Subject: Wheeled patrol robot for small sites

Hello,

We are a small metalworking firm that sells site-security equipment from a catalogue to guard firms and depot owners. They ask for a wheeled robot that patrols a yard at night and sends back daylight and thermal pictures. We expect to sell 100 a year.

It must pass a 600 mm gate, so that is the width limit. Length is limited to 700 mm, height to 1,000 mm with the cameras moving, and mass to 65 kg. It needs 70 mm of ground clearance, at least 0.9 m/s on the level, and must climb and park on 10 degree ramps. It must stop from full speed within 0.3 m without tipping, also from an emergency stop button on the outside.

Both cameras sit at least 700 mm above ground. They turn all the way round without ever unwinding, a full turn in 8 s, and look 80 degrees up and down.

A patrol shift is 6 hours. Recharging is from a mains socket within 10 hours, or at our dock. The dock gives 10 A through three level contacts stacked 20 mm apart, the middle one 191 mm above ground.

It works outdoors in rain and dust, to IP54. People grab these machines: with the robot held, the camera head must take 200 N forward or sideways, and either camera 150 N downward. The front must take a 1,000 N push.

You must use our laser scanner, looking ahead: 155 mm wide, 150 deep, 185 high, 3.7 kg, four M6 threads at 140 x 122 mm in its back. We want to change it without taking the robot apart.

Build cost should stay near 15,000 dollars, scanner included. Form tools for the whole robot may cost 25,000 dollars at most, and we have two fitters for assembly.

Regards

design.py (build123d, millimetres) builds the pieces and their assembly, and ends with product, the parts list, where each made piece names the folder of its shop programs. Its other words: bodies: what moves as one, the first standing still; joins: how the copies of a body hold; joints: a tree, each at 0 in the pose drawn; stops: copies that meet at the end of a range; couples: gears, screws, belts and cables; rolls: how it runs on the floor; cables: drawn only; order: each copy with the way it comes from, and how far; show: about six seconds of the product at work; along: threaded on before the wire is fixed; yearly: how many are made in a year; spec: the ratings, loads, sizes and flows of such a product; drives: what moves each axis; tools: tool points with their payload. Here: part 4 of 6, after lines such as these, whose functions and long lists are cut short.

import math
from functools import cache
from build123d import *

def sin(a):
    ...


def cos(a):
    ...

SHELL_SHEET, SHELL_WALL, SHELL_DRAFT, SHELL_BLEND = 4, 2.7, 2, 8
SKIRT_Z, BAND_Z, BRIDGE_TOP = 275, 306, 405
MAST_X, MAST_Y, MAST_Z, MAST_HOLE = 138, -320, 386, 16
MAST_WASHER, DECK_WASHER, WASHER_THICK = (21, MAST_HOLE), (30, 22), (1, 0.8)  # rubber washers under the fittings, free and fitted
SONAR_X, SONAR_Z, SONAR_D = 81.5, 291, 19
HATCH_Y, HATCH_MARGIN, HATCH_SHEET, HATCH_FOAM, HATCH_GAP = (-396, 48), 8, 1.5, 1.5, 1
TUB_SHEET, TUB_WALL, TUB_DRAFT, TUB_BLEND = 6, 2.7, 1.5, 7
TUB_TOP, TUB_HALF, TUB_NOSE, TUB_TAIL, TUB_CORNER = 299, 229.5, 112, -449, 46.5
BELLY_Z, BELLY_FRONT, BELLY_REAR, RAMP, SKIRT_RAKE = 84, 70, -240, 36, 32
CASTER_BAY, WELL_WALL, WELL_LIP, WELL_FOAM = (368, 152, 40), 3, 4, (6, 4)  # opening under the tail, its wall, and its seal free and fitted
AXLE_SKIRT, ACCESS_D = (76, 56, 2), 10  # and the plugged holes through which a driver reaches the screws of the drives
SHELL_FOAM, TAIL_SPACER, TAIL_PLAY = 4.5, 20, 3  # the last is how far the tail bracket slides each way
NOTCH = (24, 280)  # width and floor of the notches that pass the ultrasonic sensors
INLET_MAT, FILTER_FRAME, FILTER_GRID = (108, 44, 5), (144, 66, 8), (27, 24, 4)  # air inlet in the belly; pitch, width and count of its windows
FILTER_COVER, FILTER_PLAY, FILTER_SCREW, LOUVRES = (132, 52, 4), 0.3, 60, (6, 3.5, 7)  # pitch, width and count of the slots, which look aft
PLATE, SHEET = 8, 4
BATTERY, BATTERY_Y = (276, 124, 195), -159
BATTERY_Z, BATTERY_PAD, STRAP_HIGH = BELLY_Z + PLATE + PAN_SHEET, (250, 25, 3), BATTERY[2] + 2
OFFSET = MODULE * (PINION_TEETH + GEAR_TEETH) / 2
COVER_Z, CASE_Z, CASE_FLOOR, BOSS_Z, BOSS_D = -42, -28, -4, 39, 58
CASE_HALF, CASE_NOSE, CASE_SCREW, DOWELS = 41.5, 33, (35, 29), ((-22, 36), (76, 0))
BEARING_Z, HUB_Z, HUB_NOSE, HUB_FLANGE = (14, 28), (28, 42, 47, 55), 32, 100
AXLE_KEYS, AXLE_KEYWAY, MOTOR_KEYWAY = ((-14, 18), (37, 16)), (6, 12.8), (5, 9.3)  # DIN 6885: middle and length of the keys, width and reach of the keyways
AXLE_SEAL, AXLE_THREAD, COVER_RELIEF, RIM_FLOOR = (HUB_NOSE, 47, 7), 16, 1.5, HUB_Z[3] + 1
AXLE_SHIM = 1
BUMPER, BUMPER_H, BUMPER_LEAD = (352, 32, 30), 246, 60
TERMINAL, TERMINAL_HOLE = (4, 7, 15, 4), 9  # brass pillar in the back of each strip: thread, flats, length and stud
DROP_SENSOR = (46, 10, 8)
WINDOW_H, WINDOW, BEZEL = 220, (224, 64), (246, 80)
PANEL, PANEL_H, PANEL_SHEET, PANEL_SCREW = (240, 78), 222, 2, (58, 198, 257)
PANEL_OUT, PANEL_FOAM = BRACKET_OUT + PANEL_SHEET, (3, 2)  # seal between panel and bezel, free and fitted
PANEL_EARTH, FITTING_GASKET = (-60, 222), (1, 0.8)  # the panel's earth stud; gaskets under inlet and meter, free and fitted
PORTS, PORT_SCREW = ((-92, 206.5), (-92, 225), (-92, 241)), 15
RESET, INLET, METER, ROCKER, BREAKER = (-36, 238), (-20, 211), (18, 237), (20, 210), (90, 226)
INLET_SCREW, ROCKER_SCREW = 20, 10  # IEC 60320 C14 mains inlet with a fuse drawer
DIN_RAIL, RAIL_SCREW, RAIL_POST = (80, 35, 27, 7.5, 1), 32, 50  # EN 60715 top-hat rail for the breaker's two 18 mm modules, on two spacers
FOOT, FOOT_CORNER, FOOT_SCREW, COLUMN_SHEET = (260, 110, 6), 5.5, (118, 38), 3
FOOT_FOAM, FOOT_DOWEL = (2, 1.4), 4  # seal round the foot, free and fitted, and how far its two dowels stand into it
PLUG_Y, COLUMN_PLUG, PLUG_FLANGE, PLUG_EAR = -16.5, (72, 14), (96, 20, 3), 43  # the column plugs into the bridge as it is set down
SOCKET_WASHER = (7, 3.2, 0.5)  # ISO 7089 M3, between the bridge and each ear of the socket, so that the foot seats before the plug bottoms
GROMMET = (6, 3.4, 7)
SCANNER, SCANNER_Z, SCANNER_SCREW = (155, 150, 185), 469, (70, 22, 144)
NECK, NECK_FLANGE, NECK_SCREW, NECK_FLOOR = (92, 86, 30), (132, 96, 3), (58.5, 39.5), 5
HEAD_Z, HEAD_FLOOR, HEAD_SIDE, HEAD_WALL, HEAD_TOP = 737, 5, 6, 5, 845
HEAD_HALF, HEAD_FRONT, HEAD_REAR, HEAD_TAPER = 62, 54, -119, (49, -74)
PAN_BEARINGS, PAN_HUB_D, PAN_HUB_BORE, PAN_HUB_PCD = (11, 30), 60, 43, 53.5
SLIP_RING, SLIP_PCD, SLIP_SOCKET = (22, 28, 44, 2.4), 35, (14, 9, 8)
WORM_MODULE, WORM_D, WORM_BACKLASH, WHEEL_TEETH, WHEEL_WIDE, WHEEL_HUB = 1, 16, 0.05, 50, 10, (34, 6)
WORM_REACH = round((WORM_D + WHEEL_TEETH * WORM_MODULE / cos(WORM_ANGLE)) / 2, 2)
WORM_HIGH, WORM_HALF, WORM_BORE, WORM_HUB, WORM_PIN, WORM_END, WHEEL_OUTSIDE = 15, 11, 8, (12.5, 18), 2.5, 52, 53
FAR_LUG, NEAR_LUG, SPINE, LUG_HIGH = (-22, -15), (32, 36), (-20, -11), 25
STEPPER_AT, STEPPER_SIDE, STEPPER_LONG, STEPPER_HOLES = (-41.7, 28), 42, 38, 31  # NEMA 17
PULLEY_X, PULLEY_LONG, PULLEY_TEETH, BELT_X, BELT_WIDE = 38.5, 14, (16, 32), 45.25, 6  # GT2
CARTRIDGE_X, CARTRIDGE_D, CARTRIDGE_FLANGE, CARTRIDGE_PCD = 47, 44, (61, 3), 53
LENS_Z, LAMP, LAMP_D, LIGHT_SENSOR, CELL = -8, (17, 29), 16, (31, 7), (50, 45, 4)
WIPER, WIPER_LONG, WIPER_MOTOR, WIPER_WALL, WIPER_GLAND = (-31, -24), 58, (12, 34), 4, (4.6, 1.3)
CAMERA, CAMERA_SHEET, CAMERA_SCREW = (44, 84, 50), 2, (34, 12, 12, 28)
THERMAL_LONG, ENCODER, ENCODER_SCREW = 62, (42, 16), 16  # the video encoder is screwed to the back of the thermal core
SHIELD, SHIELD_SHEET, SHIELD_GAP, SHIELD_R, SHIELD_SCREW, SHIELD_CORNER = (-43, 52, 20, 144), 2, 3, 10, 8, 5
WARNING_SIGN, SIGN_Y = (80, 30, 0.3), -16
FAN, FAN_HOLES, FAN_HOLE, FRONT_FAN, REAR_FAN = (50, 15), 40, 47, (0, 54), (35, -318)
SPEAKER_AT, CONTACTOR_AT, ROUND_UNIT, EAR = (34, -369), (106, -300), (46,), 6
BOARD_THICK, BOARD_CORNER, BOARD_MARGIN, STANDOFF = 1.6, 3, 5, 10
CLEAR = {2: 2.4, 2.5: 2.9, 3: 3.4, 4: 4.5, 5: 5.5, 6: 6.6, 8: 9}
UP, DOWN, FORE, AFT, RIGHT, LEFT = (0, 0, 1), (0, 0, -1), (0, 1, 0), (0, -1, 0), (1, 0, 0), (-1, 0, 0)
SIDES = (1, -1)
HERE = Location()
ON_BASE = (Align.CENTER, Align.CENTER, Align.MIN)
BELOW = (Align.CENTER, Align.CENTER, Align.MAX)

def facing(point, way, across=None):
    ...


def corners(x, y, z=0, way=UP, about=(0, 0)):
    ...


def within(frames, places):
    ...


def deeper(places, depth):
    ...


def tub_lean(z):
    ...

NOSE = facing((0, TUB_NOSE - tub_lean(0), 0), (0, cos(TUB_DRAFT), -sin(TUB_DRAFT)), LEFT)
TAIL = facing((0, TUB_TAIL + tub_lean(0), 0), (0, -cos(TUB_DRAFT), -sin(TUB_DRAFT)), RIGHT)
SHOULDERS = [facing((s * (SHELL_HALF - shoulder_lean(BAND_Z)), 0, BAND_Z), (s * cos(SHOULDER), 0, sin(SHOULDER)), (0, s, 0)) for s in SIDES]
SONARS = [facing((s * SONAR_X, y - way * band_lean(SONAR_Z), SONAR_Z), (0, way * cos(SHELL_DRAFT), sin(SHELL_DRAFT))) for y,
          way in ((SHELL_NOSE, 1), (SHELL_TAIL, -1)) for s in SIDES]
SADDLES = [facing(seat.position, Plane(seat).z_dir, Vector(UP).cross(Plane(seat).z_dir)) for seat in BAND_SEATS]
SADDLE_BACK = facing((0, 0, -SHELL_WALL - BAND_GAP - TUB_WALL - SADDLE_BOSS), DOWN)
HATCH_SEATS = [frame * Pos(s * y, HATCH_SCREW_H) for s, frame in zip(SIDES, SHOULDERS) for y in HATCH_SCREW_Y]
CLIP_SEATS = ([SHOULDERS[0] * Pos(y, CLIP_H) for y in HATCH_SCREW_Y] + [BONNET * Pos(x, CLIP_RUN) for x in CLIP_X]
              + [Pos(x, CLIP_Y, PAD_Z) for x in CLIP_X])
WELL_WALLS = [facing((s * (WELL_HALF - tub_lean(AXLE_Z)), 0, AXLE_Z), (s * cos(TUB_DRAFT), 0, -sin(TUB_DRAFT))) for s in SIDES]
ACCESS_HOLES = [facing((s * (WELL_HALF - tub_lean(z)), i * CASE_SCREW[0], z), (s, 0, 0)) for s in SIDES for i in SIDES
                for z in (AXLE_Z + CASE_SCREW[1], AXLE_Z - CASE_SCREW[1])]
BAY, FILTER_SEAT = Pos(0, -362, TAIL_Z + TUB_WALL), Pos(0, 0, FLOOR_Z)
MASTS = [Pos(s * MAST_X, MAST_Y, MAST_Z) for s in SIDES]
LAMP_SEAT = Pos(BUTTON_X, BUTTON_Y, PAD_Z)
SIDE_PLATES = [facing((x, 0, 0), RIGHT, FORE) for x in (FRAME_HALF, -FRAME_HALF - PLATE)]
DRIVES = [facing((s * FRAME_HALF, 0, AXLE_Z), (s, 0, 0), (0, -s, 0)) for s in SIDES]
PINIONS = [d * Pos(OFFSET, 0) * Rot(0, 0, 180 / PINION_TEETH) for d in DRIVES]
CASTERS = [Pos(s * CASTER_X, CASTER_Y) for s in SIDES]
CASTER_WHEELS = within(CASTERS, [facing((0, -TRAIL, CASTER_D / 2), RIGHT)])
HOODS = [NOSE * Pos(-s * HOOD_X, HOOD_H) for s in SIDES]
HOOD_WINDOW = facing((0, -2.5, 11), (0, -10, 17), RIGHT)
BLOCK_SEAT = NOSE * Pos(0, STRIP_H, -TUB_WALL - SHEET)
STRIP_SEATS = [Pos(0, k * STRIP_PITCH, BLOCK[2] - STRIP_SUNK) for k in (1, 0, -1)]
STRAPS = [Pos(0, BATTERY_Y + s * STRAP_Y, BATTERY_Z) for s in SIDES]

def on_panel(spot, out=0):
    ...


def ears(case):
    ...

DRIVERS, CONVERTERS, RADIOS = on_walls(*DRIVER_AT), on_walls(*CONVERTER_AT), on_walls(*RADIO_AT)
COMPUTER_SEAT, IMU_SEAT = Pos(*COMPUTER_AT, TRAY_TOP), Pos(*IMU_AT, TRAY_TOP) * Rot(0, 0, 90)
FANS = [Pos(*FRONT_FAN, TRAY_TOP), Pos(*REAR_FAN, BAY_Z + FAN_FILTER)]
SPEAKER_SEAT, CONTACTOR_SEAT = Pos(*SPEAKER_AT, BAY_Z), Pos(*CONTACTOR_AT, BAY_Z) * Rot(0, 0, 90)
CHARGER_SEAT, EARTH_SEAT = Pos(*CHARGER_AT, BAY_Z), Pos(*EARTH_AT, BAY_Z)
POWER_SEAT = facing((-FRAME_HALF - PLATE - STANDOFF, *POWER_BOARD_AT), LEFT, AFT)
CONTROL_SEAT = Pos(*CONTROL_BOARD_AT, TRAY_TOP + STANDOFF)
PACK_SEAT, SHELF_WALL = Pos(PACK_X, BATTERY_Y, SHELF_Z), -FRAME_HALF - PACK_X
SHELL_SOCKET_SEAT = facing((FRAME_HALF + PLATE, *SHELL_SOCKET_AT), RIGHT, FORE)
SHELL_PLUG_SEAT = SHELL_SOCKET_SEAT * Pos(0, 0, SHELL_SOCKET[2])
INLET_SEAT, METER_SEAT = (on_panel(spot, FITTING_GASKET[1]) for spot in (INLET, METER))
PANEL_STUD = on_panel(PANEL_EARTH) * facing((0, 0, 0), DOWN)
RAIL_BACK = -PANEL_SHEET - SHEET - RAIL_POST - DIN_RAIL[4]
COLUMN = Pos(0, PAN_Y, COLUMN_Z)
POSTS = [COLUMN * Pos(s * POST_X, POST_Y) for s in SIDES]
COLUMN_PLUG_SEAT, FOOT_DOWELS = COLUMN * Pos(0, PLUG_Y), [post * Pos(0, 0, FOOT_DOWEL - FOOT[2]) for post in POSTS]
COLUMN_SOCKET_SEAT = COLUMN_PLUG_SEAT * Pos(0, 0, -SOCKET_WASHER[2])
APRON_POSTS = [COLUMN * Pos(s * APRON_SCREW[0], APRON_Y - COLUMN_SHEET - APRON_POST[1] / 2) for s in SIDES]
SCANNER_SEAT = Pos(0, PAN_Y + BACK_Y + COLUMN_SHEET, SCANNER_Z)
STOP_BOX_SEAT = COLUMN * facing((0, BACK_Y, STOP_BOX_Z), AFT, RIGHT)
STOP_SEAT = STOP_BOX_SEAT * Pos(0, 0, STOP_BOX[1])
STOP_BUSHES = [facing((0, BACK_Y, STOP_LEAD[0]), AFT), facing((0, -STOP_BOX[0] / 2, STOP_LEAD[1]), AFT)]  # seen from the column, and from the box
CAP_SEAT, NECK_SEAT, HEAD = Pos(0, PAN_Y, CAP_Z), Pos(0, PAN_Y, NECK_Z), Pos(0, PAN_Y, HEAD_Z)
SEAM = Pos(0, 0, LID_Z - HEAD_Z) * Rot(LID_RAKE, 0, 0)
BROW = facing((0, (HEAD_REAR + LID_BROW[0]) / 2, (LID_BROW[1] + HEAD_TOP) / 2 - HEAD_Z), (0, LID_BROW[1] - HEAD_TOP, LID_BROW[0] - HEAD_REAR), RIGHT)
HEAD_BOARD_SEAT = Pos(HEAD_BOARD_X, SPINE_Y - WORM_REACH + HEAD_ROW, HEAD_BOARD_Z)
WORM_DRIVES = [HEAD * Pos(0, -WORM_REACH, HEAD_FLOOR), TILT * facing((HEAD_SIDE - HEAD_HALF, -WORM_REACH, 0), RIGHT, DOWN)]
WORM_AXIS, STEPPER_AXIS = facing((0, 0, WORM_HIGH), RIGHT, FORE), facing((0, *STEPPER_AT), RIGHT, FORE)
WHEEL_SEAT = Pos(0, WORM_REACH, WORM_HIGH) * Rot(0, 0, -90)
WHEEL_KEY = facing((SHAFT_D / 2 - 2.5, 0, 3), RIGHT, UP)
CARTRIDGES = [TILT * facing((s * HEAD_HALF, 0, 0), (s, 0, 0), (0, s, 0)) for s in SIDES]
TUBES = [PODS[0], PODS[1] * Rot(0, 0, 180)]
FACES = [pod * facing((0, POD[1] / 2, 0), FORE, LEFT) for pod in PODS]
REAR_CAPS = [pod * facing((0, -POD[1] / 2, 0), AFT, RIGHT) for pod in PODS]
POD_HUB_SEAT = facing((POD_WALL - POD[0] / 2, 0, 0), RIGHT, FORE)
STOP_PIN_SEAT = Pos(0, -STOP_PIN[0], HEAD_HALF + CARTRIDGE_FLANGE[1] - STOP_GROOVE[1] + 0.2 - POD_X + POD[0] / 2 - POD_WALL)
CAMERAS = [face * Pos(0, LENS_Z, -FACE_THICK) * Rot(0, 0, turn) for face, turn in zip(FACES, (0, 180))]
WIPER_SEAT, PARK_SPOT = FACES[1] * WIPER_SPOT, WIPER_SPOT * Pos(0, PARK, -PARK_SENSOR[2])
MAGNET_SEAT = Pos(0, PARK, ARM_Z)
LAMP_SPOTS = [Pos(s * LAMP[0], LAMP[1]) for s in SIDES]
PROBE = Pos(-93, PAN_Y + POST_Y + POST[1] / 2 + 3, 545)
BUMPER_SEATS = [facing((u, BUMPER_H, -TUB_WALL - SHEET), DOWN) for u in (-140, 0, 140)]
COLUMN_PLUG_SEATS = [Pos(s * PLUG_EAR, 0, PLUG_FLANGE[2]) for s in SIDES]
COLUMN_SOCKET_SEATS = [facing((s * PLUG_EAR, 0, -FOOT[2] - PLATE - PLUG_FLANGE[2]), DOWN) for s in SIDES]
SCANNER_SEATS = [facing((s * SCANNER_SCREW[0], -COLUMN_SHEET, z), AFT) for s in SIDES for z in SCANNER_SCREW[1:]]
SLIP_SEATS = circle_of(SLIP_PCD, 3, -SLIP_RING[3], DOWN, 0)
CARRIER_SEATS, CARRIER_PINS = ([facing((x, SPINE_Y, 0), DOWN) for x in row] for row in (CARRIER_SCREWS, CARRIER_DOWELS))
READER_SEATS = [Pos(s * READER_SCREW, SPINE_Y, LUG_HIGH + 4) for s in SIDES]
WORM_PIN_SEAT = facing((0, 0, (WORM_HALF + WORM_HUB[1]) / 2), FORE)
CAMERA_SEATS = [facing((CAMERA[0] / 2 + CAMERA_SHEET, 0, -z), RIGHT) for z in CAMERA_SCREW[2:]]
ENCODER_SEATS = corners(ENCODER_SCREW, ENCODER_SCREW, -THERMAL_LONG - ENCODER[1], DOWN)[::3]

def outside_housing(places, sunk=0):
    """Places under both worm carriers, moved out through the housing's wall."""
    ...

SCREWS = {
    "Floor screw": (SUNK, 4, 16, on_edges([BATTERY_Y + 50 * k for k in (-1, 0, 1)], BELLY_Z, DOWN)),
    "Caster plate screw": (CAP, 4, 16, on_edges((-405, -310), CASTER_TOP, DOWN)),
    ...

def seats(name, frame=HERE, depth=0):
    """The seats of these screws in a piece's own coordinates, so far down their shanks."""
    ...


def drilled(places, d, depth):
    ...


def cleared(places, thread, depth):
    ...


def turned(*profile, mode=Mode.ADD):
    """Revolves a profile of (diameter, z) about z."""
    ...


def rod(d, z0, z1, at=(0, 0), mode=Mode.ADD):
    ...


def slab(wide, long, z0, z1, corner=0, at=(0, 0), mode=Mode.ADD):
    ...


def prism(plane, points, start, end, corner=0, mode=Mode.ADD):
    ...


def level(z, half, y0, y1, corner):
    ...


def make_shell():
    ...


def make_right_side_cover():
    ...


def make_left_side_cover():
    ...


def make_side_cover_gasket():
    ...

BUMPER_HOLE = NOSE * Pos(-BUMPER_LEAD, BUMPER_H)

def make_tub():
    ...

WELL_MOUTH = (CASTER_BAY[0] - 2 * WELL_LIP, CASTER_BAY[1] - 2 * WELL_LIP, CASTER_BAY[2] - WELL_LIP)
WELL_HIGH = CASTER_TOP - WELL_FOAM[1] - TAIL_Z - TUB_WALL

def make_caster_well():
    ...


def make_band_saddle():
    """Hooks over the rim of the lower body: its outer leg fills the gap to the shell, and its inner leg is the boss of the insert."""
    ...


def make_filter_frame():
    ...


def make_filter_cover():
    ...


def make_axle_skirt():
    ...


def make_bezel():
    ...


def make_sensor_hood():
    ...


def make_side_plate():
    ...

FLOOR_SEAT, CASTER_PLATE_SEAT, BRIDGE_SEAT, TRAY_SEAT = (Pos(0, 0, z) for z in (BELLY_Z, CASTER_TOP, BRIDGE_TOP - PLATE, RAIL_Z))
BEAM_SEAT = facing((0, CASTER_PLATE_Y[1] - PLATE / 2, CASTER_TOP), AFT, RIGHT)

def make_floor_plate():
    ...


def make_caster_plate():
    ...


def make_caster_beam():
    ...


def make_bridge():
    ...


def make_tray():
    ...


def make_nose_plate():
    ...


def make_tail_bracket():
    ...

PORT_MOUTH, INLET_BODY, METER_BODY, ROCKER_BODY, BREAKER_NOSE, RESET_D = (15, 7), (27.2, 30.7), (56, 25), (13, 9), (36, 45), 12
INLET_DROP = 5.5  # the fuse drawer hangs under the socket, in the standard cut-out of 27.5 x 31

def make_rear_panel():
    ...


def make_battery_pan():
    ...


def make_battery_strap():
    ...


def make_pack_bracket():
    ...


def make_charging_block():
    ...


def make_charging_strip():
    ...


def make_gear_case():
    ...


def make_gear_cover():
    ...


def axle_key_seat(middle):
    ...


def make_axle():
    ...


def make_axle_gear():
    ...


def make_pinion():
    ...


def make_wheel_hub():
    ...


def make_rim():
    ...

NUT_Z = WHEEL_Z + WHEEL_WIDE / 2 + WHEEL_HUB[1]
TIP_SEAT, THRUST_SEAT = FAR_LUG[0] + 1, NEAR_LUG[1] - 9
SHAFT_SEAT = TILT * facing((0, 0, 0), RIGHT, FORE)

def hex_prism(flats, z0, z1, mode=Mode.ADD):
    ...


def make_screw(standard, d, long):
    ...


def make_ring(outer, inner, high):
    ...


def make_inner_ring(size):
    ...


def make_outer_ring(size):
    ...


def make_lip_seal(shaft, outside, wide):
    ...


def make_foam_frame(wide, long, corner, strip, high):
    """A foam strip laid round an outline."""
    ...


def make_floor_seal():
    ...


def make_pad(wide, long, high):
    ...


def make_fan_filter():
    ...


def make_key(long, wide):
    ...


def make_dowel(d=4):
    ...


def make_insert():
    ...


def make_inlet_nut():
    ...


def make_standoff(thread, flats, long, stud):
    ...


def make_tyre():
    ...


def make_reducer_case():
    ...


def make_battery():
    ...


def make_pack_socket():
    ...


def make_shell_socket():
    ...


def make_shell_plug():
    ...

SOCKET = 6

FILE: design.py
SPEAKER_HIGH, CONTACTOR_HIGH, CONTACTOR_PORTS = 22, 54, ((0, 14), (0, -14), (14, 0), (-14, 0))


@cache
def make_round_unit(high, ports):
    with BuildPart() as unit:
        slab(ROUND_UNIT[0] + 4 * EAR, 16, 0, 2, 4)
        rod(ROUND_UNIT[0], 0, high)
        for port in ports:
            rod(12, high, high + SOCKET, port)
        cleared(ears(ROUND_UNIT), 4, 2)
    return unit.part


@cache
def make_fan():
    side, high = FAN
    with BuildPart() as fan:
        slab(side, side, 0, high, 4)
        rod(FAN_HOLE, 0, high, mode=Mode.SUBTRACT)
        rod(22, 0, high - 1)
        with Locations((0, 0, 1)):
            Box(side - 1, 3, 2)
        with Locations(*[Rot(0, 0, 360 * k / 7) * Pos(16, 0, high / 2 + 0.5) * Rot(40, 0, 0) for k in range(7)]):
            Box(12, 11, 1)
        cleared(corners(FAN_HOLES / 2, FAN_HOLES / 2, high), 3, high)
    return fan.part


@cache
def make_bumper():
    long, high, out = BUMPER
    with BuildPart() as bumper:
        prism(Plane.YZ, [(-high / 2, 0), (high / 2, 0), (high / 2, 8), (high / 2 - 3, out), (3 - high / 2, out), (-high / 2, 8)], -long / 2, long / 2)
        fillet(bumper.edges().filter_by(Axis.X).group_by(Axis.Z)[-1], 12)
        with Locations(*[(s * (long / 2 - 7), 0, out) for s in SIDES]):
            Box(1, high + 2, 2, mode=Mode.SUBTRACT)
        drilled([facing((seat.position.X, 0, 0), DOWN) for seat in BUMPER_SEATS], 4, 8)
    return bumper.part


@cache
def make_drop_sensor():
    with BuildPart() as sensor:
        Box(*DROP_SENSOR, align=BELOW)
        drilled([Pos(s * 10, 0) for s in SIDES], 7, 0.6)
    return sensor.part


SONAR_LONG = 18


@cache
def make_sonar():
    with BuildPart() as sonar:
        turned((0, -SONAR_LONG), (SONAR_D - 1, -SONAR_LONG), (SONAR_D - 0.2, 1 - SONAR_LONG), (SONAR_D - 0.2, 0), (23.5, 0), (23.5, 1), (21, 2.5),
               (16, 2.5), (16, 1.5), (15, 1.5), (15, 2.3), (0, 2.3))
    return sonar.part


ANTENNA_LONG, FERRULE_LONG, STUD_LONG = 246, 40, 20


def washer_recess(outer, inner):
    deep = WASHER_THICK[1]
    turned((inner, 0), (outer + 0.8, 0), (outer + 0.8, deep), (inner, deep), mode=Mode.SUBTRACT)


@cache
def make_antenna_ferrule():
    with BuildPart() as ferrule:
        turned((0, -STUD_LONG), (MAST_HOLE, -STUD_LONG), (MAST_HOLE, 0), (21, 0), (21, 14), (19, 14), (19, 16), (21, 16), (21, 26), (20, 27),
               (20, 29), (22, 29), (22, FERRULE_LONG), (0, FERRULE_LONG))
        washer_recess(*MAST_WASHER)
    return ferrule.part


@cache
def make_antenna():
    with BuildPart() as antenna:
        turned((0, FERRULE_LONG), (20, FERRULE_LONG), (20, ANTENNA_LONG - 22), (23, ANTENNA_LONG - 22), (23, ANTENNA_LONG - 1), (21, ANTENNA_LONG),
               (0, ANTENNA_LONG))
    return antenna.part


STOP_DEEP = 42


@cache
def make_stop_collar():
    with BuildPart() as collar:
        turned((0, -STOP_DEEP), (21, -STOP_DEEP), (21, -14), (22, -14), (22, 0), (40, 0), (40, 3), (30, 10), (29, 17), (0, 17))
        washer_recess(*DECK_WASHER)
    return collar.part


@cache
def make_stop_head():
    with BuildPart() as head:
        with BuildSketch(Plane.XZ):
            with BuildLine():
                Polyline((0, 34), (0, 17), (14, 17), (14, 25), (20, 27), (20, 30))
                RadiusArc((20, 30), (0, 34), -52)
            make_face()
        revolve(axis=Axis.Z)
    return head.part


@cache
def make_lamp_base():
    with BuildPart() as base:
        turned((0, -STUD_LONG), (22, -STUD_LONG), (22, 0), (49, 0), (50, 11), (0, 11))
        washer_recess(*DECK_WASHER)
    return base.part


@cache
def make_lamp_dome():
    with BuildPart() as dome:
        with Locations((0, 0, 13)):
            Sphere(25, arc_size1=0, align=ON_BASE)
        rod(50, 11, 13)
    return dome.part


@cache
def make_harness_clip():
    with BuildPart() as clip:
        slab(12, 10, -9, 0, 2)
        slab(12, 4, -7, -5, mode=Mode.SUBTRACT)
    return clip.part


@cache
def make_grommet():
    outer, inner, long = GROMMET
    with BuildPart() as grommet:
        turned((inner, -long), (outer + 0.2, -long), (outer + 0.2, 0), (outer + 3, 0), (outer + 3, 1), (inner, 1))
    return grommet.part


@cache
def make_access_plug():
    with BuildPart() as plug:
        turned((0, -4), (ACCESS_D - 1, -4), (ACCESS_D + 0.2, -3), (ACCESS_D + 0.2, 0), (ACCESS_D + 3, 0), (ACCESS_D + 3, 1), (0, 1))
    return plug.part


EARTH_HIGH = 16


@cache
def make_earth_stud():
    with BuildPart() as stud:
        rod(4, -7, EARTH_HIGH)
        for z in (0, 6):
            rod(9, z, z + 1)
            hex_prism(7, z + 1, z + 4.2)
    return stud.part


PANEL_STUD_LONG = 10


@cache
def make_pin(d, long, c):
    """A clinch stud or a magnet, with its end broken."""
    with BuildPart() as pin:
        turned((0, 0), (d, 0), (d, long - c), (d - 2 * c, long), (0, long))
    return pin.part


PLUG_HIGH, SOCKET_DEEP = 13, 30


@cache
def make_column_plug():
    with BuildPart() as plug:
        slab(*PLUG_FLANGE[:2], 0, PLUG_FLANGE[2], 2)
        slab(*COLUMN_PLUG, -FOOT[2], PLUG_HIGH, 3)
        slab(COLUMN_PLUG[0] - 6, COLUMN_PLUG[1] - 5, -FOOT[2] - 10, -FOOT[2], 2)
        chamfer(plug.faces().sort_by(Axis.Z)[0].edges(), 1)
        cleared(COLUMN_PLUG_SEATS, 3, PLUG_FLANGE[2])
    return plug.part


@cache
def make_column_socket():
    under = -FOOT[2] - PLATE
    with BuildPart() as socket:
        slab(*PLUG_FLANGE[:2], under - PLUG_FLANGE[2], under, 2)
        slab(*COLUMN_PLUG, -SOCKET_DEEP, -FOOT[2] - 0.5, 3)
        slab(COLUMN_PLUG[0] - 5.8, COLUMN_PLUG[1] - 4.8, -FOOT[2] - 10.2, 0, 2, mode=Mode.SUBTRACT)
        cleared(COLUMN_SOCKET_SEATS, 3, PLUG_FLANGE[2])
    return socket.part


@cache
def make_shell_seal():
    def course(z, out):
        lean = tub_lean(z) - out
        return level(z, TUB_HALF - lean, TUB_TAIL + lean, TUB_NOSE - lean, TUB_CORNER - lean)

    with BuildPart() as seal:
        loft([course(z, SHELL_FOAM) for z in (SKIRT_Z + 0.5, NOTCH[1] - 0.5)], ruled=True)
        loft([course(z, 0) for z in (SKIRT_Z, NOTCH[1])], ruled=True, mode=Mode.SUBTRACT)
    return seal.part


PORT_DEEP, PANEL_UNIT_DEEP, BREAKER_DEEP = 18, 20, 55


@cache
def make_port():
    with BuildPart() as port:
        slab(2 * PORT_SCREW + 8, 11, -PANEL_SHEET - 7, -PANEL_SHEET, 4)
        slab(*PORT_MOUTH, -PORT_DEEP, 0)
        slab(PORT_MOUTH[0] - 2.5, PORT_MOUTH[1] - 2, -8, 0, mode=Mode.SUBTRACT)
        slab(PORT_MOUTH[0] - 4, 1.8, -8, -0.5, at=(0, 1))
        drilled([Pos(s * PORT_SCREW, 0, -PANEL_SHEET) for s in SIDES], 3, 7)
    return port.part


INLET_FLANGE = [(-25, -4), (-15, -11), (-15, -22), (15, -22), (15, -11), (25, -4), (25, 4), (14, 11), (-14, 11), (-25, 4)]
INLET_LEADS, BOOT = ((6.5, -INLET_DROP), (3, 6)), (8, 24, 3, 0.7)  # diameter and height of mains and earth lead; the boot's mouth, floor, wall and stretch


@cache
def make_inlet():
    with BuildPart() as inlet:
        prism(Plane.XY, INLET_FLANGE, 0, 3, 2)
        slab(*INLET_BODY, -PANEL_UNIT_DEEP, 0, 1, (0, -INLET_DROP))
        slab(24, 9, 3, 4.5, 1, (0, -15.5))  # fuse drawer
        prism(Plane.XY, [(-12, -8), (12, -8), (12, 3), (7, 8), (-7, 8), (-12, 3)], -14, 3, mode=Mode.SUBTRACT)
        for pin in ((-7, -2), (0, 2), (7, -2)):
            slab(2, 4, -14, -1, at=pin)
        cleared([Pos(s * INLET_SCREW, 0, 3) for s in SIDES], 3, 3)
    return inlet.part


@cache
def make_inlet_gasket():
    thick = FITTING_GASKET[0]
    with BuildPart() as gasket:
        prism(Plane.XY, INLET_FLANGE, 0, thick, 2)
        slab(*INLET_BODY, 0, thick, 1, (0, -INLET_DROP), Mode.SUBTRACT)
        cleared([Pos(s * INLET_SCREW, 0, thick) for s in SIDES], 3, thick)
    return gasket.part


@cache
def make_inlet_boot():
    mouth, floor, wall, stretch = BOOT
    with BuildPart() as boot:
        slab(*[size + 2 * (wall - stretch) for size in INLET_BODY], -floor - wall, -mouth, 1 - stretch + wall, (0, -INLET_DROP))
        slab(*[size - 2 * stretch for size in INLET_BODY], -floor, -mouth, 1 - stretch, (0, -INLET_DROP), Mode.SUBTRACT)
        for d, up in INLET_LEADS:
            rod(d, -floor - wall, -floor, (0, up), Mode.SUBTRACT)
    return boot.part


METER_FLANGE, METER_FACE = (61, 29), (44, 18)


def snap_in_body(wide, high):
    """The body of a panel fitting, with a sprung barb at each end that catches behind the panel."""
    slab(wide, high, -PANEL_UNIT_DEEP, 0, 0.5)
    behind_panel = -PANEL_SHEET - FITTING_GASKET[1] - 0.05
    for s in SIDES:
        x = s * wide / 2
        prism(Plane.XZ, [(x - s * 0.8, -14), (x - s * 1.8, -14), (x - s * 1.8, -1), (x + s, -1), (x + s, -1.5), (x - s * 0.8, -1.5)], -high, high,
              mode=Mode.SUBTRACT)
        prism(Plane.XZ, [(x - s * 0.4, behind_panel), (x + s * 0.6, behind_panel), (x, -7), (x - s * 0.4, -7)], -high / 3, high / 3)


@cache
def make_meter():
    with BuildPart() as meter:
        slab(*METER_FLANGE, 0, 1.8, 1.5)
        snap_in_body(*METER_BODY)
        add(make_meter_display(), mode=Mode.SUBTRACT)
    return meter.part


@cache
def make_meter_display():
    with BuildPart() as display:
        slab(*METER_FACE, 0.8, 1.8, at=(0, 2))
        slab(METER_FACE[0] + 3, METER_FACE[1] + 1, -1, 0.8, at=(0, 2))
    return display.part


@cache
def make_meter_gasket():
    with BuildPart() as gasket:
        slab(*METER_FLANGE, 0, FITTING_GASKET[0], 1.5)
        slab(*METER_BODY, 0, FITTING_GASKET[0], 0.5, mode=Mode.SUBTRACT)
    return gasket.part


ROCKER_THREADS = [Pos(s * ROCKER_SCREW, 0, -PANEL_SHEET) for s in SIDES]


@cache
def make_rocker():
    with BuildPart() as rocker:
        slab(2 * ROCKER_SCREW + 5, ROCKER_BODY[1], -PANEL_SHEET - 4, -PANEL_SHEET, 2)
        slab(*ROCKER_BODY, -PANEL_UNIT_DEEP, 0, 0.5)
        prism(Plane.XZ, [(-6, 0), (6, 0), (6, 3), (0, 1.3), (-6, 0.7)], -4, 4)
        drilled(ROCKER_THREADS, 2, 4)
    return rocker.part


@cache
def make_reset_button():
    with BuildPart() as button:
        turned((0, -PANEL_UNIT_DEEP), (RESET_D, -PANEL_UNIT_DEEP), (RESET_D, 0), (15, 0), (14, 2), (9, 2), (9, 3.5), (0, 4))
    return button.part


BREAKER_HIGH, BREAKER_SHOULDER, BREAKER_TERMINAL = 80, -8, (9, 34, -30)  # and where the wires end in its poles
BREAKER_FOAM, BREAKER_CORNER = (4, 1.1), 1.6  # section of the collar behind the panel, and how far the breaker's nose squeezes it


@cache
def make_din_rail():
    long, wide, web, deep, thick = DIN_RAIL
    half = [(web / 2, 0), (web / 2, deep - thick), (wide / 2, deep - thick), (wide / 2, deep), (web / 2 - thick, deep), (web / 2 - thick, thick)]
    with BuildPart() as rail:
        prism(Plane.YZ, [(h, RAIL_BACK + z) for h, z in half + [(-h, z) for h, z in reversed(half)]], -long / 2, long / 2)
        cleared([facing((s * RAIL_SCREW, 0, RAIL_BACK), DOWN) for s in SIDES], 4, thick)
    return rail.part


@cache
def make_breaker():
    (pole, reach, wire), (long, wide, _, deep, thick) = BREAKER_TERMINAL, DIN_RAIL
    with BuildPart() as breaker:
        slab(BREAKER_NOSE[0], BREAKER_HIGH, -BREAKER_DEEP, BREAKER_SHOULDER)
        slab(*BREAKER_NOSE, BREAKER_SHOULDER, 5, BREAKER_CORNER)
        slab(0.6, BREAKER_NOSE[1], 4.4, 5, mode=Mode.SUBTRACT)
        slab(long, wide, RAIL_BACK + deep - thick, RAIL_BACK + deep, mode=Mode.SUBTRACT)  # hook and latch grip the rail's edges
        slab(long, wide - 3, -BREAKER_DEEP, RAIL_BACK + deep, mode=Mode.SUBTRACT)
        drilled(corners(pole, reach - 3, BREAKER_SHOULDER), 6, 8)
        drilled([facing((i * pole, j * BREAKER_HIGH / 2, wire), (0, j, 0)) for i in SIDES for j in SIDES], 8, BREAKER_HIGH / 2 - reach)
    return breaker.part


def make_breaker_seal():
    strip, squeeze = BREAKER_FOAM
    return make_foam_frame(*[size - 2 * squeeze for size in BREAKER_NOSE], BREAKER_CORNER - squeeze, strip, strip)


@cache
def make_breaker_toggle():
    with BuildPart() as toggle:
        for s in SIDES:
            prism(Plane.YZ, [(-15, 5), (-5, 5), (0, 11), (-4, 13)], s * 9 - 4.5, s * 9 + 4.5)
        slab(BREAKER_NOSE[0] - 2, 6, 10, 15, at=(0, -1))
    return toggle.part


SCANNER_HOOD, SCANNER_PORTS = (74, 177), [(s * 22, 30, -10) for s in SIDES]
M12_PLUG = (8, 26, 32)  # IEC 61076-2-101 angled plug: its thread's length, its drop and its reach


def scanner_block(z0, z1):
    wide, deep, _ = SCANNER
    slab(wide, deep - wide / 2, z0, z1, at=(0, (deep - wide / 2) / 2))
    with BuildSketch(Plane.XY.offset(z0)) as bow:
        with Locations((0, deep - wide / 2)):
            Circle(wide / 2)
        split(bisect_by=Plane.XZ.offset(wide / 2 - deep), keep=Keep.BOTTOM)
    extrude(bow.sketch, z1 - z0, dir=UP)


@cache
def make_scanner():
    wide, deep, high = SCANNER
    with BuildPart() as scanner:
        scanner_block(0, SCANNER_HOOD[0])
        scanner_block(SCANNER_HOOD[1], high)
        slab(wide, deep - wide / 2 - 10, *SCANNER_HOOD, at=(0, (deep - wide / 2 - 10) / 2))
        prism(Plane.YZ, [(deep - 34, -1), (deep + 1, -1), (deep + 1, 20)], -wide, wide, mode=Mode.SUBTRACT)
        prism(Plane.YZ, [(-1, -1), (4, -1), (-1, 4)], -wide, wide, mode=Mode.SUBTRACT)
        prism(Plane.YZ, [(-1, high + 1), (-1, high - 5), (5, high + 1)], -wide, wide, mode=Mode.SUBTRACT)
        with Locations(facing((-18, deep - 14, 11), (0, 21, -35))):  # service socket
            Cylinder(6, 4)
        for x, y, z in SCANNER_PORTS:
            rod(12, z, 0, (x, y))
        drilled(deeper(SCANNER_SEATS, COLUMN_SHEET), 6, 9)
    return scanner.part


@cache
def make_scanner_plug():
    long, drop, reach = M12_PLUG
    with BuildPart() as plug:
        turned((0, -drop - 6.5), (13, -drop - 6.5), (13, -12), (15, -12), (15, 0), (12, 0), (12, -long - 0.6), (0, -long - 0.6))
        with Locations(facing((0, 0, -drop), RIGHT)):
            Cylinder(5.5, reach - 10, align=ON_BASE)
            Cylinder(4, reach, align=ON_BASE)
    return plug.part


@cache
def make_scanner_hood():
    wide, (z0, z1) = SCANNER[0], SCANNER_HOOD
    rim = wide - 3
    with BuildPart() as hood:
        turned((0, z0), (rim, z0), (rim, z0 + 20), (rim - 8, z0 + 25), (rim - 30, z0 + 27), (rim - 14, z1 - 22), (rim, z1 - 20), (rim, z1), (0, z1))
        split(bisect_by=Plane.XZ.offset(10), keep=Keep.BOTTOM)
        drilled([facing((rim / 2 * sin(a), rim / 2 * cos(a), z), (sin(a), cos(a), 0)) for a in (-65, 0, 65) for z in (z0 + 9, z1 - 9)], 9, 2)
    return hood.part


@cache
def make_probe():
    with BuildPart() as probe:
        turned((0, 0), (6, 0), (6, 14), (3, 22), (0, 22))
    return probe.part


@cache
def make_slip_ring():
    d, long, flange, thick = SLIP_RING
    with BuildPart() as stator:
        turned((0, -thick), (flange, -thick), (flange, 0), (d, 0), (d, long), (8.1, long), (8.1, long - 4), (14.1, long - 4), (14.1, 4), (0, 4))
        slab(*SLIP_SOCKET[:2], -thick - SLIP_SOCKET[2], -thick, 1)
        cleared(SLIP_SEATS, 3, thick - 0.5)
    return stator.part


@cache
def make_slip_rotor():
    long = SLIP_RING[1]
    with BuildPart() as rotor:
        turned((0, 4.05), (14, 4.05), (14, long - 4.05), (8, long - 4.05), (8, long + 9), (0, long + 9))
    return rotor.part


STEPPER_PORT = (-STEPPER_SIDE / 2 - 3, 0, NEAR_LUG[0] - STEPPER_LONG + 10)

@cache
def make_stepper():
    face, end = NEAR_LUG[0], NEAR_LUG[0] - STEPPER_LONG
    with BuildPart() as stepper:
        slab(STEPPER_SIDE, STEPPER_SIDE, end, face)
        chamfer(stepper.edges().filter_by(Axis.Z), 4)
        rod(22, face, face + 2)
        slab(4, 14, STEPPER_PORT[2] - 4, STEPPER_PORT[2] + 4, at=(STEPPER_PORT[0] + 2, 0))
        turned((0, end + 5), (22.1, end + 5), (22.1, face - 6), (5.1, face - 6), (5.1, face + 2), (0, face + 2), mode=Mode.SUBTRACT)
        drilled(corners(STEPPER_HOLES / 2, STEPPER_HOLES / 2, face), 3, 5)
    return stepper.part


@cache
def make_stepper_rotor():
    face, start = NEAR_LUG[0], NEAR_LUG[0] - STEPPER_LONG + 5.05
    with BuildPart() as rotor:
        turned((0, start), (22, start), (22, face - 6.05), (5, face - 6.05), (5, WORM_END), (0, WORM_END))
        slab(6, 2, face + 6, WORM_END, at=(0, 3), mode=Mode.SUBTRACT)
    return rotor.part


def pulley_d(teeth):
    return 2 * teeth / math.pi - 0.5


@cache
def make_pulley(teeth, bore, hub, way):
    d, z = pulley_d(teeth), PULLEY_X
    with BuildPart() as pulley:
        turned((bore, z), (hub, z), (hub, z + 5.5), (d + 4, z + 5.5), (d + 4, z + 6.5), (d, z + 6.5), (d, z + 13), (d + 4, z + 13),
               (d + 4, z + PULLEY_LONG), (bore, z + PULLEY_LONG))
        drilled([facing(Vector(way) * hub / 2 + Vector(0, 0, z + 2.75), way)], 3, hub / 2)
    return pulley.part


@cache
def make_belt():
    """GT2 belt, seen along the worm."""
    span = Vector(STEPPER_AT[0], STEPPER_AT[1] - WORM_HIGH)
    small, large = (pulley_d(teeth) / 2 for teeth in PULLEY_TEETH)
    heading, spread = math.degrees(math.atan2(span.Y, span.X)), math.degrees(math.acos((large - small) / span.length))
    with BuildPart() as belt:
        for more, mode in ((0.8, Mode.ADD), (0, Mode.SUBTRACT)):
            with BuildSketch(Plane.XY.offset(BELT_X)):
                with BuildLine():
                    a = CenterArc((0, 0), large + more, heading + spread, 360 - 2 * spread)
                    b = CenterArc(span, small + more, heading - spread, 2 * spread)
                    Line(a @ 1, b @ 0)
                    Line(b @ 1, a @ 0)
                make_face()
            extrude(amount=BELT_WIDE, dir=UP, mode=mode)
    return belt.part


READER_PORT = (0, -4, LUG_HIGH + 7)


@cache
def make_encoder_reader():
    reach = WORM_REACH - WHEEL_HUB[0] / 2 - 0.6
    with BuildPart() as reader:
        slab(20, reach - SPINE[0], LUG_HIGH, LUG_HIGH + 4, 2, (0, (reach + SPINE[0]) / 2))
        slab(9, 6, LUG_HIGH + 4, READER_PORT[2], at=READER_PORT[:2])
        drilled(READER_SEATS, CLEAR[3], 4)
    return reader.part


@cache
def make_camera(long, lens, encoder=False):
    with BuildPart() as camera:
        slab(CAMERA[0], CAMERA[2], -long, -1, 3)
        turned((0, -1), (lens, -1), (lens, 6), (lens - 4, 6), (lens - 10, 3), (0, 4.5))
        drilled(deeper(CAMERA_SEATS, CAMERA_SHEET) + deeper(ENCODER_SEATS, ENCODER[1]) * encoder, 3, 5)
    return camera.part


ENCODER_PORTS = [(x, s * 1.7 - LENS_Z, -THERMAL_LONG - ENCODER[1] - SOCKET) for s, x in zip(SIDES, (0, -12))]


@cache
def make_video_encoder():
    side, thick = ENCODER
    with BuildPart() as encoder:
        slab(side, side, -THERMAL_LONG - thick, -THERMAL_LONG, 3)
        for x, y, z in ENCODER_PORTS:
            slab(11, 6, z, z + SOCKET, 1, (x, y))
        cleared(ENCODER_SEATS, 3, thick)
    return encoder.part


@cache
def make_disc(d, thick):
    with BuildPart() as disc:
        rod(d, -thick, 0)
    return disc.part


@cache
def make_wiper_motor():
    d, long = WIPER_MOTOR
    with BuildPart() as motor:
        turned((0, -4 - long), (d - 0.05, -4 - long), (d - 0.05, -4), (3.1, -4), (3.1, -7), (8.1, -7), (8.1, -12), (0, -12))
    return motor.part


@cache
def make_wiper_shaft():
    with BuildPart() as shaft:
        turned((0, -11.95), (8, -11.95), (8, -7.05), (3, -7.05), (3, 7), (0, 7))
        slab(4, 1, 1, 7, at=(0, -1.5), mode=Mode.SUBTRACT)
    return shaft.part


# ---------------------------------------------------------------- copies
def along(frames, z):
    return [frame * Pos(0, 0, z) for frame in frames]


GEARMOTORS = within(DRIVES, [Pos(OFFSET, 0)])
WORM_AXES, STEPPER_AXES, WHEELS = (within(WORM_DRIVES, [seat]) for seat in (WORM_AXIS, STEPPER_AXIS, WHEEL_SEAT))
POD_HUBS = within(TUBES, [POD_HUB_SEAT])
PAN_BEARING_SEATS = [NECK_SEAT * Pos(0, 0, z) for z in PAN_BEARINGS]
LENSES = within(FACES, [Pos(0, LENS_Z)])

# Where each copy of a piece stands; the right side and the pan axis come first
AT = {
    "Lower body": [HERE], "Shell": [HERE], "Shell seal": [HERE], "Bezel": [TAIL * Pos(0, WINDOW_H)], "Sensor hood": HOODS,
    "Right side cover": [HERE], "Left side cover": [HERE],
    "Side cover insert": along(HATCH_SEATS, HATCH_GAP),
    "Side cover gasket": [SHOULDERS[0], SHOULDERS[1] * Pos(0, 0, HATCH_FOAM) * Rot(0, 180, 0)],
    "Caster well": [BAY], "Well seal": along([BAY], WELL_HIGH), "Axle skirt": WELL_WALLS, "Panel seal": [on_panel((0, WINDOW_H))],
    "Filter frame": [FILTER_SEAT], "Filter cover": [FILTER_SEAT], "Filter insert": seats("Filter screw", depth=FILTER_COVER[2]),
    "Inlet filter": [FILTER_SEAT], "Fan filter": FANS[1:], "Battery pad": along(STRAPS, BATTERY[2]),
    "Foot seal": along([COLUMN], -FOOT[2]), "Floor seal": [Pos(0, BATTERY_Y, BELLY_Z)], "Access plug": ACCESS_HOLES,
    "Column plug": [COLUMN_PLUG_SEAT], "Column socket": [COLUMN_SOCKET_SEAT], "Foot dowel": deeper(FOOT_DOWELS, 12),
    "Socket washer": seats("Connector screw", depth=PLUG_FLANGE[2] + SOCKET_WASHER[2])[2:],
    "Inlet nut": within(seats("Inlet screw", depth=3 + FITTING_GASKET[1] + PANEL_SHEET), [Rot(180, 0, 0)]),
    "Side plate": SIDE_PLATES, "Floor plate": [FLOOR_SEAT], "Caster plate": [CASTER_PLATE_SEAT], "Caster beam": [BEAM_SEAT], "Bridge": [BRIDGE_SEAT],
    "Tray": [TRAY_SEAT],
    "Nose plate": [NOSE], "Tail bracket": [TAIL], "Rear panel": [TAIL], "Tail spacer": seats("Tail screw", depth=TUB_WALL),
    "Band saddle": SADDLES, "Band insert": within(SADDLES, [SADDLE_BACK]),
    "Pack bracket": [PACK_SEAT], "Pack socket": [PACK_SEAT], "Shell socket": [SHELL_SOCKET_SEAT], "Shell plug": [SHELL_PLUG_SEAT],
    "Battery pan": [Pos(0, BATTERY_Y, BATTERY_Z)], "Battery": [Pos(0, BATTERY_Y, BATTERY_Z)], "Battery strap": STRAPS,
    "Charging block": [BLOCK_SEAT], "Charging strip": within([BLOCK_SEAT], STRIP_SEATS), "Bumper": [NOSE * Pos(0, BUMPER_H)],
    "Strip terminal": seats("Terminal screw", depth=0.5), "Terminal washer": seats("Terminal screw", depth=0.5),
    "Drop sensor": within(HOODS, [HOOD_WINDOW]),
    "Grommet": within([*HOODS, BUMPER_HOLE], [facing((0, 0, -TUB_WALL - SHEET), DOWN)]),
    "Gear case": DRIVES, "Gear cover": DRIVES, "Case dowel": within(DRIVES, [Pos(*spot, CASE_Z - 6) for spot in DOWELS]), "Axle": DRIVES,
    "Axle gear": DRIVES, "Pinion": PINIONS,
    "Gear key": within(DRIVES, [axle_key_seat(AXLE_KEYS[0][0])]), "Hub key": within(DRIVES, [axle_key_seat(AXLE_KEYS[1][0])]),
    "Axle bearing inner": along(DRIVES, BEARING_Z[0]), "Axle bearing outer": along(DRIVES, BEARING_Z[0]),
    "Cover bearing inner": along(DRIVES, CASE_Z - 9), "Cover bearing outer": along(DRIVES, CASE_Z - 9), "Axle shim": along(DRIVES, CASE_Z - 9 - AXLE_SHIM),
    "Axle seal": along(DRIVES, BOSS_Z - 7), "Wheel hub": DRIVES, "Hub washer": along(DRIVES, HUB_Z[2]), "Rim": DRIVES, "Tyre": DRIVES,
    "Reducer case": GEARMOTORS, "Reducer output": PINIONS, "Reducer input": GEARMOTORS, "Servo case": GEARMOTORS, "Servo rotor": GEARMOTORS,
    "Caster top": CASTERS, "Caster fork": CASTERS, "Caster wheel": CASTER_WHEELS, "Caster tread": CASTER_WHEELS,
    "Servo driver": DRIVERS, "Converter 24 V": CONVERTERS[:1], "Converter 12 V": CONVERTERS[1:], "Radio": RADIOS[:1], "Network switch": RADIOS[1:],
    "Computer": [COMPUTER_SEAT], "Inertial unit": [IMU_SEAT],
    "Fan": FANS, "Loudspeaker": [SPEAKER_SEAT], "Contactor": [CONTACTOR_SEAT], "Power board": [POWER_SEAT], "Control board": [CONTROL_SEAT],
    "Board standoff": seats("Board screw", depth=BOARD_THICK), "Charger": [CHARGER_SEAT], "Earth stud": [EARTH_SEAT],
    "USB socket": [on_panel(spot) for spot in PORTS[:2]], "Video socket": [on_panel(PORTS[2])], "Charging inlet": [INLET_SEAT],
    "Inlet gasket": [on_panel(INLET)], "Inlet boot": [INLET_SEAT], "Breaker seal": [on_panel(BREAKER, -PANEL_SHEET - BREAKER_FOAM[0])],
    "Panel earth stud": [PANEL_STUD], "Earth washer": along([PANEL_STUD], PANEL_SHEET), "Earth nut": along([PANEL_STUD], PANEL_SHEET + 0.5),
    "Battery meter": [METER_SEAT], "Meter display": [METER_SEAT], "Meter gasket": [on_panel(METER)],
    "Rocker switch": [on_panel(ROCKER)], "Reset button": [on_panel(RESET)], "Reset nut": along([on_panel(RESET)], -PANEL_SHEET),
    "Breaker": [on_panel(BREAKER)], "Breaker toggle": [on_panel(BREAKER)], "Breaker rail": [on_panel(BREAKER)],
    "Rail spacer": seats("Breaker screw", depth=DIN_RAIL[4]),
    "Antenna washer": MASTS, "Deck washer": [LAMP_SEAT, STOP_SEAT],
    "Ultrasonic sensor": SONARS, "Antenna ferrule": MASTS, "Antenna": MASTS, "Antenna nut": along(MASTS, -SHELL_WALL),
    "Harness clip": along(CLIP_SEATS, -SHELL_WALL),
    "Stop button collar": [STOP_SEAT], "Stop button head": [STOP_SEAT], "Lamp base": [LAMP_SEAT], "Lamp dome": [LAMP_SEAT],
    "Deck nut": along([LAMP_SEAT, STOP_SEAT], -SHELL_WALL),
    "Column foot": [COLUMN], "Right upright": POSTS[:1], "Left upright": POSTS[1:], "Back plate": [COLUMN], "Apron": [COLUMN],
    "Apron post": APRON_POSTS, "Column cap": [CAP_SEAT],
    "Stop box": [STOP_BOX_SEAT], "Lead bush": [COLUMN * STOP_BUSHES[0], STOP_BOX_SEAT * STOP_BUSHES[1]],
    "Warning sign": [HEAD * Pos(0, SIGN_Y, HEAD_TOP - HEAD_Z)],
    "Scanner plug": [SCANNER_SEAT * Pos(x, y, z + M12_PLUG[0]) * Rot(0, 0, 180 * (x < 0)) for x, y, z in SCANNER_PORTS],
    "Scanner": [SCANNER_SEAT], "Scanner hood": [SCANNER_SEAT * Pos(0, SCANNER[1] - SCANNER[0] / 2)], "Microphone": [PROBE],
    "Neck": [NECK_SEAT], "Neck seal": along([NECK_SEAT], NECK[2] - 8), "Pan spindle": [NECK_SEAT], "Pan hub": [NECK_SEAT],
    "Pan spacer": along(PAN_BEARING_SEATS, 9), "Lock nut": along([NECK_SEAT], NUT_Z),
    "Pan bearing inner": PAN_BEARING_SEATS, "Pan bearing outer": PAN_BEARING_SEATS, "Slip ring stator": [NECK_SEAT], "Slip ring rotor": [NECK_SEAT],
    "Head housing": [HEAD], "Head lid": [HEAD], "Lid gasket": [HEAD * SEAM], "Rating plate": [HEAD * BROW], "Head board": [HEAD * HEAD_BOARD_SEAT],
    "Front board spacer": seats("Head board screw", depth=BOARD_THICK)[:2], "Rear board spacer": seats("Head board screw", depth=BOARD_THICK)[2:],
    "Carrier dowel": deeper(outside_housing(CARRIER_PINS), 12), "Worm shaft": WORM_AXES, "Worm pin": deeper(within(WORM_AXES, [WORM_PIN_SEAT]), 6),
    "Pulley spacer": along(WORM_AXES, NEAR_LUG[1]), "Pulley washer": seats("Worm end screw", depth=0.5),
    "Worm carrier": WORM_DRIVES, "Worm": WORM_AXES, "Bearing retainer": WORM_AXES, "Worm wheel": WHEELS, "Wheel key": within(WHEELS, [WHEEL_KEY]),
    "Encoder ring": along(WHEELS, WHEEL_WIDE / 2), "Encoder reader": WORM_DRIVES,
    "Thrust bearing inner": along(WORM_AXES, THRUST_SEAT), "Thrust bearing outer": along(WORM_AXES, THRUST_SEAT),
    "Tip bearing inner": along(WORM_AXES, TIP_SEAT), "Tip bearing outer": along(WORM_AXES, TIP_SEAT),
    "Stepper": STEPPER_AXES, "Stepper rotor": STEPPER_AXES, "Motor pulley": STEPPER_AXES, "Worm pulley": WORM_AXES, "Belt": WORM_AXES,
    "Tilt shaft": [SHAFT_SEAT], "Tilt shim": along([SHAFT_SEAT], -CARTRIDGE_X), "Bearing cartridge": CARTRIDGES,
    "Tilt seal": along(CARTRIDGES, CARTRIDGE_FLANGE[1] - 7),
    "Tilt bearing inner": along(CARTRIDGES, CARTRIDGE_X - HEAD_HALF), "Tilt bearing outer": along(CARTRIDGES, CARTRIDGE_X - HEAD_HALF),
    "Pod tube": TUBES, "Pod hub": POD_HUBS, "Pod O-ring": along(POD_HUBS, 1), "Rear cap": REAR_CAPS, "Sun shield": TUBES,
    "Pod clamp": POD_HUBS, "Stop pin": within(POD_HUBS, [STOP_PIN_SEAT]), "Video encoder": CAMERAS[:1],
    "Shield spacer": seats("Shield screw", depth=SHIELD_SHEET + SHIELD_GAP),
    "Thermal face": FACES[:1], "Daylight face": FACES[1:], "Camera bracket": CAMERAS, "Thermal camera": CAMERAS[:1], "Daylight camera": CAMERAS[1:],
    "Germanium window": along(LENSES[:1], -1), "Window cell": LENSES[1:], "Glass window": LENSES[1:], "Lamp": within(FACES[1:], LAMP_SPOTS),
    "Light sensor": [FACES[0] * Pos(0, LIGHT_SENSOR[0] - 4)],
    "Plug O-ring": [FACES[0], REAR_CAPS[0], FACES[1], REAR_CAPS[1]], "Wiper O-ring": along([WIPER_SEAT], WIPER_GLAND[1] / 2 - WIPER_WALL),
    "Wiper motor": [WIPER_SEAT], "Wiper shaft": [WIPER_SEAT], "Wiper arm": [WIPER_SEAT], "Wiper blade": [WIPER_SEAT],
    "Park magnet": [WIPER_SEAT * MAGNET_SEAT], "Park sensor": [FACES[1] * PARK_SPOT],
    **{name: screw[3] for name, screw in SCREWS.items()},
}


def copies(name, piece):
    return [place * piece for place in AT[name]]


def screws(name):
    return copies(name, make_screw(*SCREWS[name][:3]))


if __name__ == "__main__":
    assembly = Compound(children=[
        *copies("Lower body", make_tub()),  # Lower body
        *copies("Shell", make_shell()),  # Shell
        *copies("Shell seal", make_shell_seal()),  # Shell seal
        *copies("Right side cover", make_right_side_cover()),  # Right side cover
        *copies("Left side cover", make_left_side_cover()),  # Left side cover
        *copies("Side cover gasket", make_side_cover_gasket()),  # Side cover gasket
        *copies("Side cover insert", make_insert()),  # Side cover insert
        *copies("Caster well", make_caster_well()),  # Caster well
        *copies("Well seal", make_foam_frame(*WELL_MOUTH, WELL_WALL + WELL_LIP, WELL_FOAM[0])),  # Well seal
        *copies("Axle skirt", make_axle_skirt()),  # Axle skirt
        *copies("Panel seal", make_foam_frame(*WINDOW, 3, 3, PANEL_FOAM[0])),  # Panel seal
        *copies("Inlet filter", make_pad(*INLET_MAT)),  # Inlet filter
        *copies("Filter frame", make_filter_frame()),  # Filter frame
        *copies("Filter cover", make_filter_cover()),  # Filter cover
        *copies("Filter insert", make_insert()),  # Filter insert
        *copies("Fan filter", make_fan_filter()),  # Fan filter
        *copies("Battery pad", make_pad(*BATTERY_PAD)),  # Battery pad
        *copies("Foot seal", make_foam_frame(*FOOT[:2], FOOT_CORNER, FOOT_FOAM[0], 3)),  # Foot seal
        *copies("Floor seal", make_floor_seal()),  # Floor seal
        *copies("Access plug", make_access_plug()),  # Access plug
        *copies("Inlet nut", make_inlet_nut()),  # Inlet nut
        *copies("Bezel", make_bezel()),  # Bezel
        *copies("Sensor hood", make_sensor_hood()),  # Sensor hood
        *copies("Side plate", make_side_plate()),  # Side plate
        *copies("Floor plate", make_floor_plate()),  # Floor plate
        *copies("Caster plate", make_caster_plate()),  # Caster plate
        *copies("Caster beam", make_caster_beam()),  # Caster beam
        *copies("Bridge", make_bridge()),  # Bridge
        *copies("Tray", make_tray()),  # Tray
        *copies("Nose plate", make_nose_plate()),  # Nose plate
        *copies("Tail bracket", make_tail_bracket()),  # Tail bracket
        *copies("Rear panel", make_rear_panel()),  # Rear panel
        *copies("Tail spacer", make_standoff(4, 7, TAIL_SPACER, 4)),  # Tail spacer
        *copies("Band insert", make_insert()),  # Band insert
        *copies("Band saddle", make_band_saddle()),  # Band saddle
        *copies("Battery pan", make_battery_pan()),  # Battery pan
        *copies("Battery", make_battery()),  # Battery
        *copies("Battery strap", make_battery_strap()),  # Battery strap
        *copies("Pack bracket", make_pack_bracket()),  # Pack bracket
        *copies("Pack socket", make_pack_socket()),  # Pack socket
        *copies("Shell socket", make_shell_socket()),  # Shell socket
        *copies("Shell plug", make_shell_plug()),  # Shell plug
        *copies("Charging block", make_charging_block()),  # Charging block
        *copies("Charging strip", make_charging_strip()),  # Charging strip
        *copies("Strip terminal", make_standoff(*TERMINAL)),  # Strip terminal
        *copies("Terminal washer", make_ring(9, 4.3, 0.5)),  # Terminal washer
        *copies("Bumper", make_bumper()),  # Bumper
        *copies("Drop sensor", make_drop_sensor()),  # Drop sensor
        *copies("Grommet", make_grommet()),  # Grommet
        *copies("Gear case", make_gear_case()),  # Gear case
        *copies("Gear cover", make_gear_cover()),  # Gear cover
        *copies("Case dowel", make_dowel()),  # Case dowel
        *copies("Axle", make_axle()),  # Axle
        *copies("Axle gear", make_axle_gear()),  # Axle gear
        *copies("Pinion", make_pinion()),  # Pinion
        *copies("Gear key", make_key(AXLE_KEYS[0][1], 6)),  # Gear key
        *copies("Hub key", make_key(AXLE_KEYS[1][1], 6)),  # Hub key
        *copies("Axle bearing inner", make_inner_ring("6204")),  # Axle bearing inner
        *copies("Axle bearing outer", make_outer_ring("6204")),  # Axle bearing outer
        *copies("Cover bearing inner", make_inner_ring("6002")),  # Cover bearing inner
        *copies("Cover bearing outer", make_outer_ring("6002")),  # Cover bearing outer
        *copies("Axle shim", make_ring(31.8, 27.5, AXLE_SHIM)),  # Axle shim
        *copies("Axle seal", make_lip_seal(*AXLE_SEAL)),  # Axle seal
        *copies("Wheel hub", make_wheel_hub()),  # Wheel hub
        *copies("Hub washer", make_ring(23, 8.4, 4)),  # Hub washer
        *copies("Rim", make_rim()),  # Rim
        *copies("Tyre", make_tyre()),  # Tyre
        *copies("Reducer case", make_reducer_case()),  # Reducer case
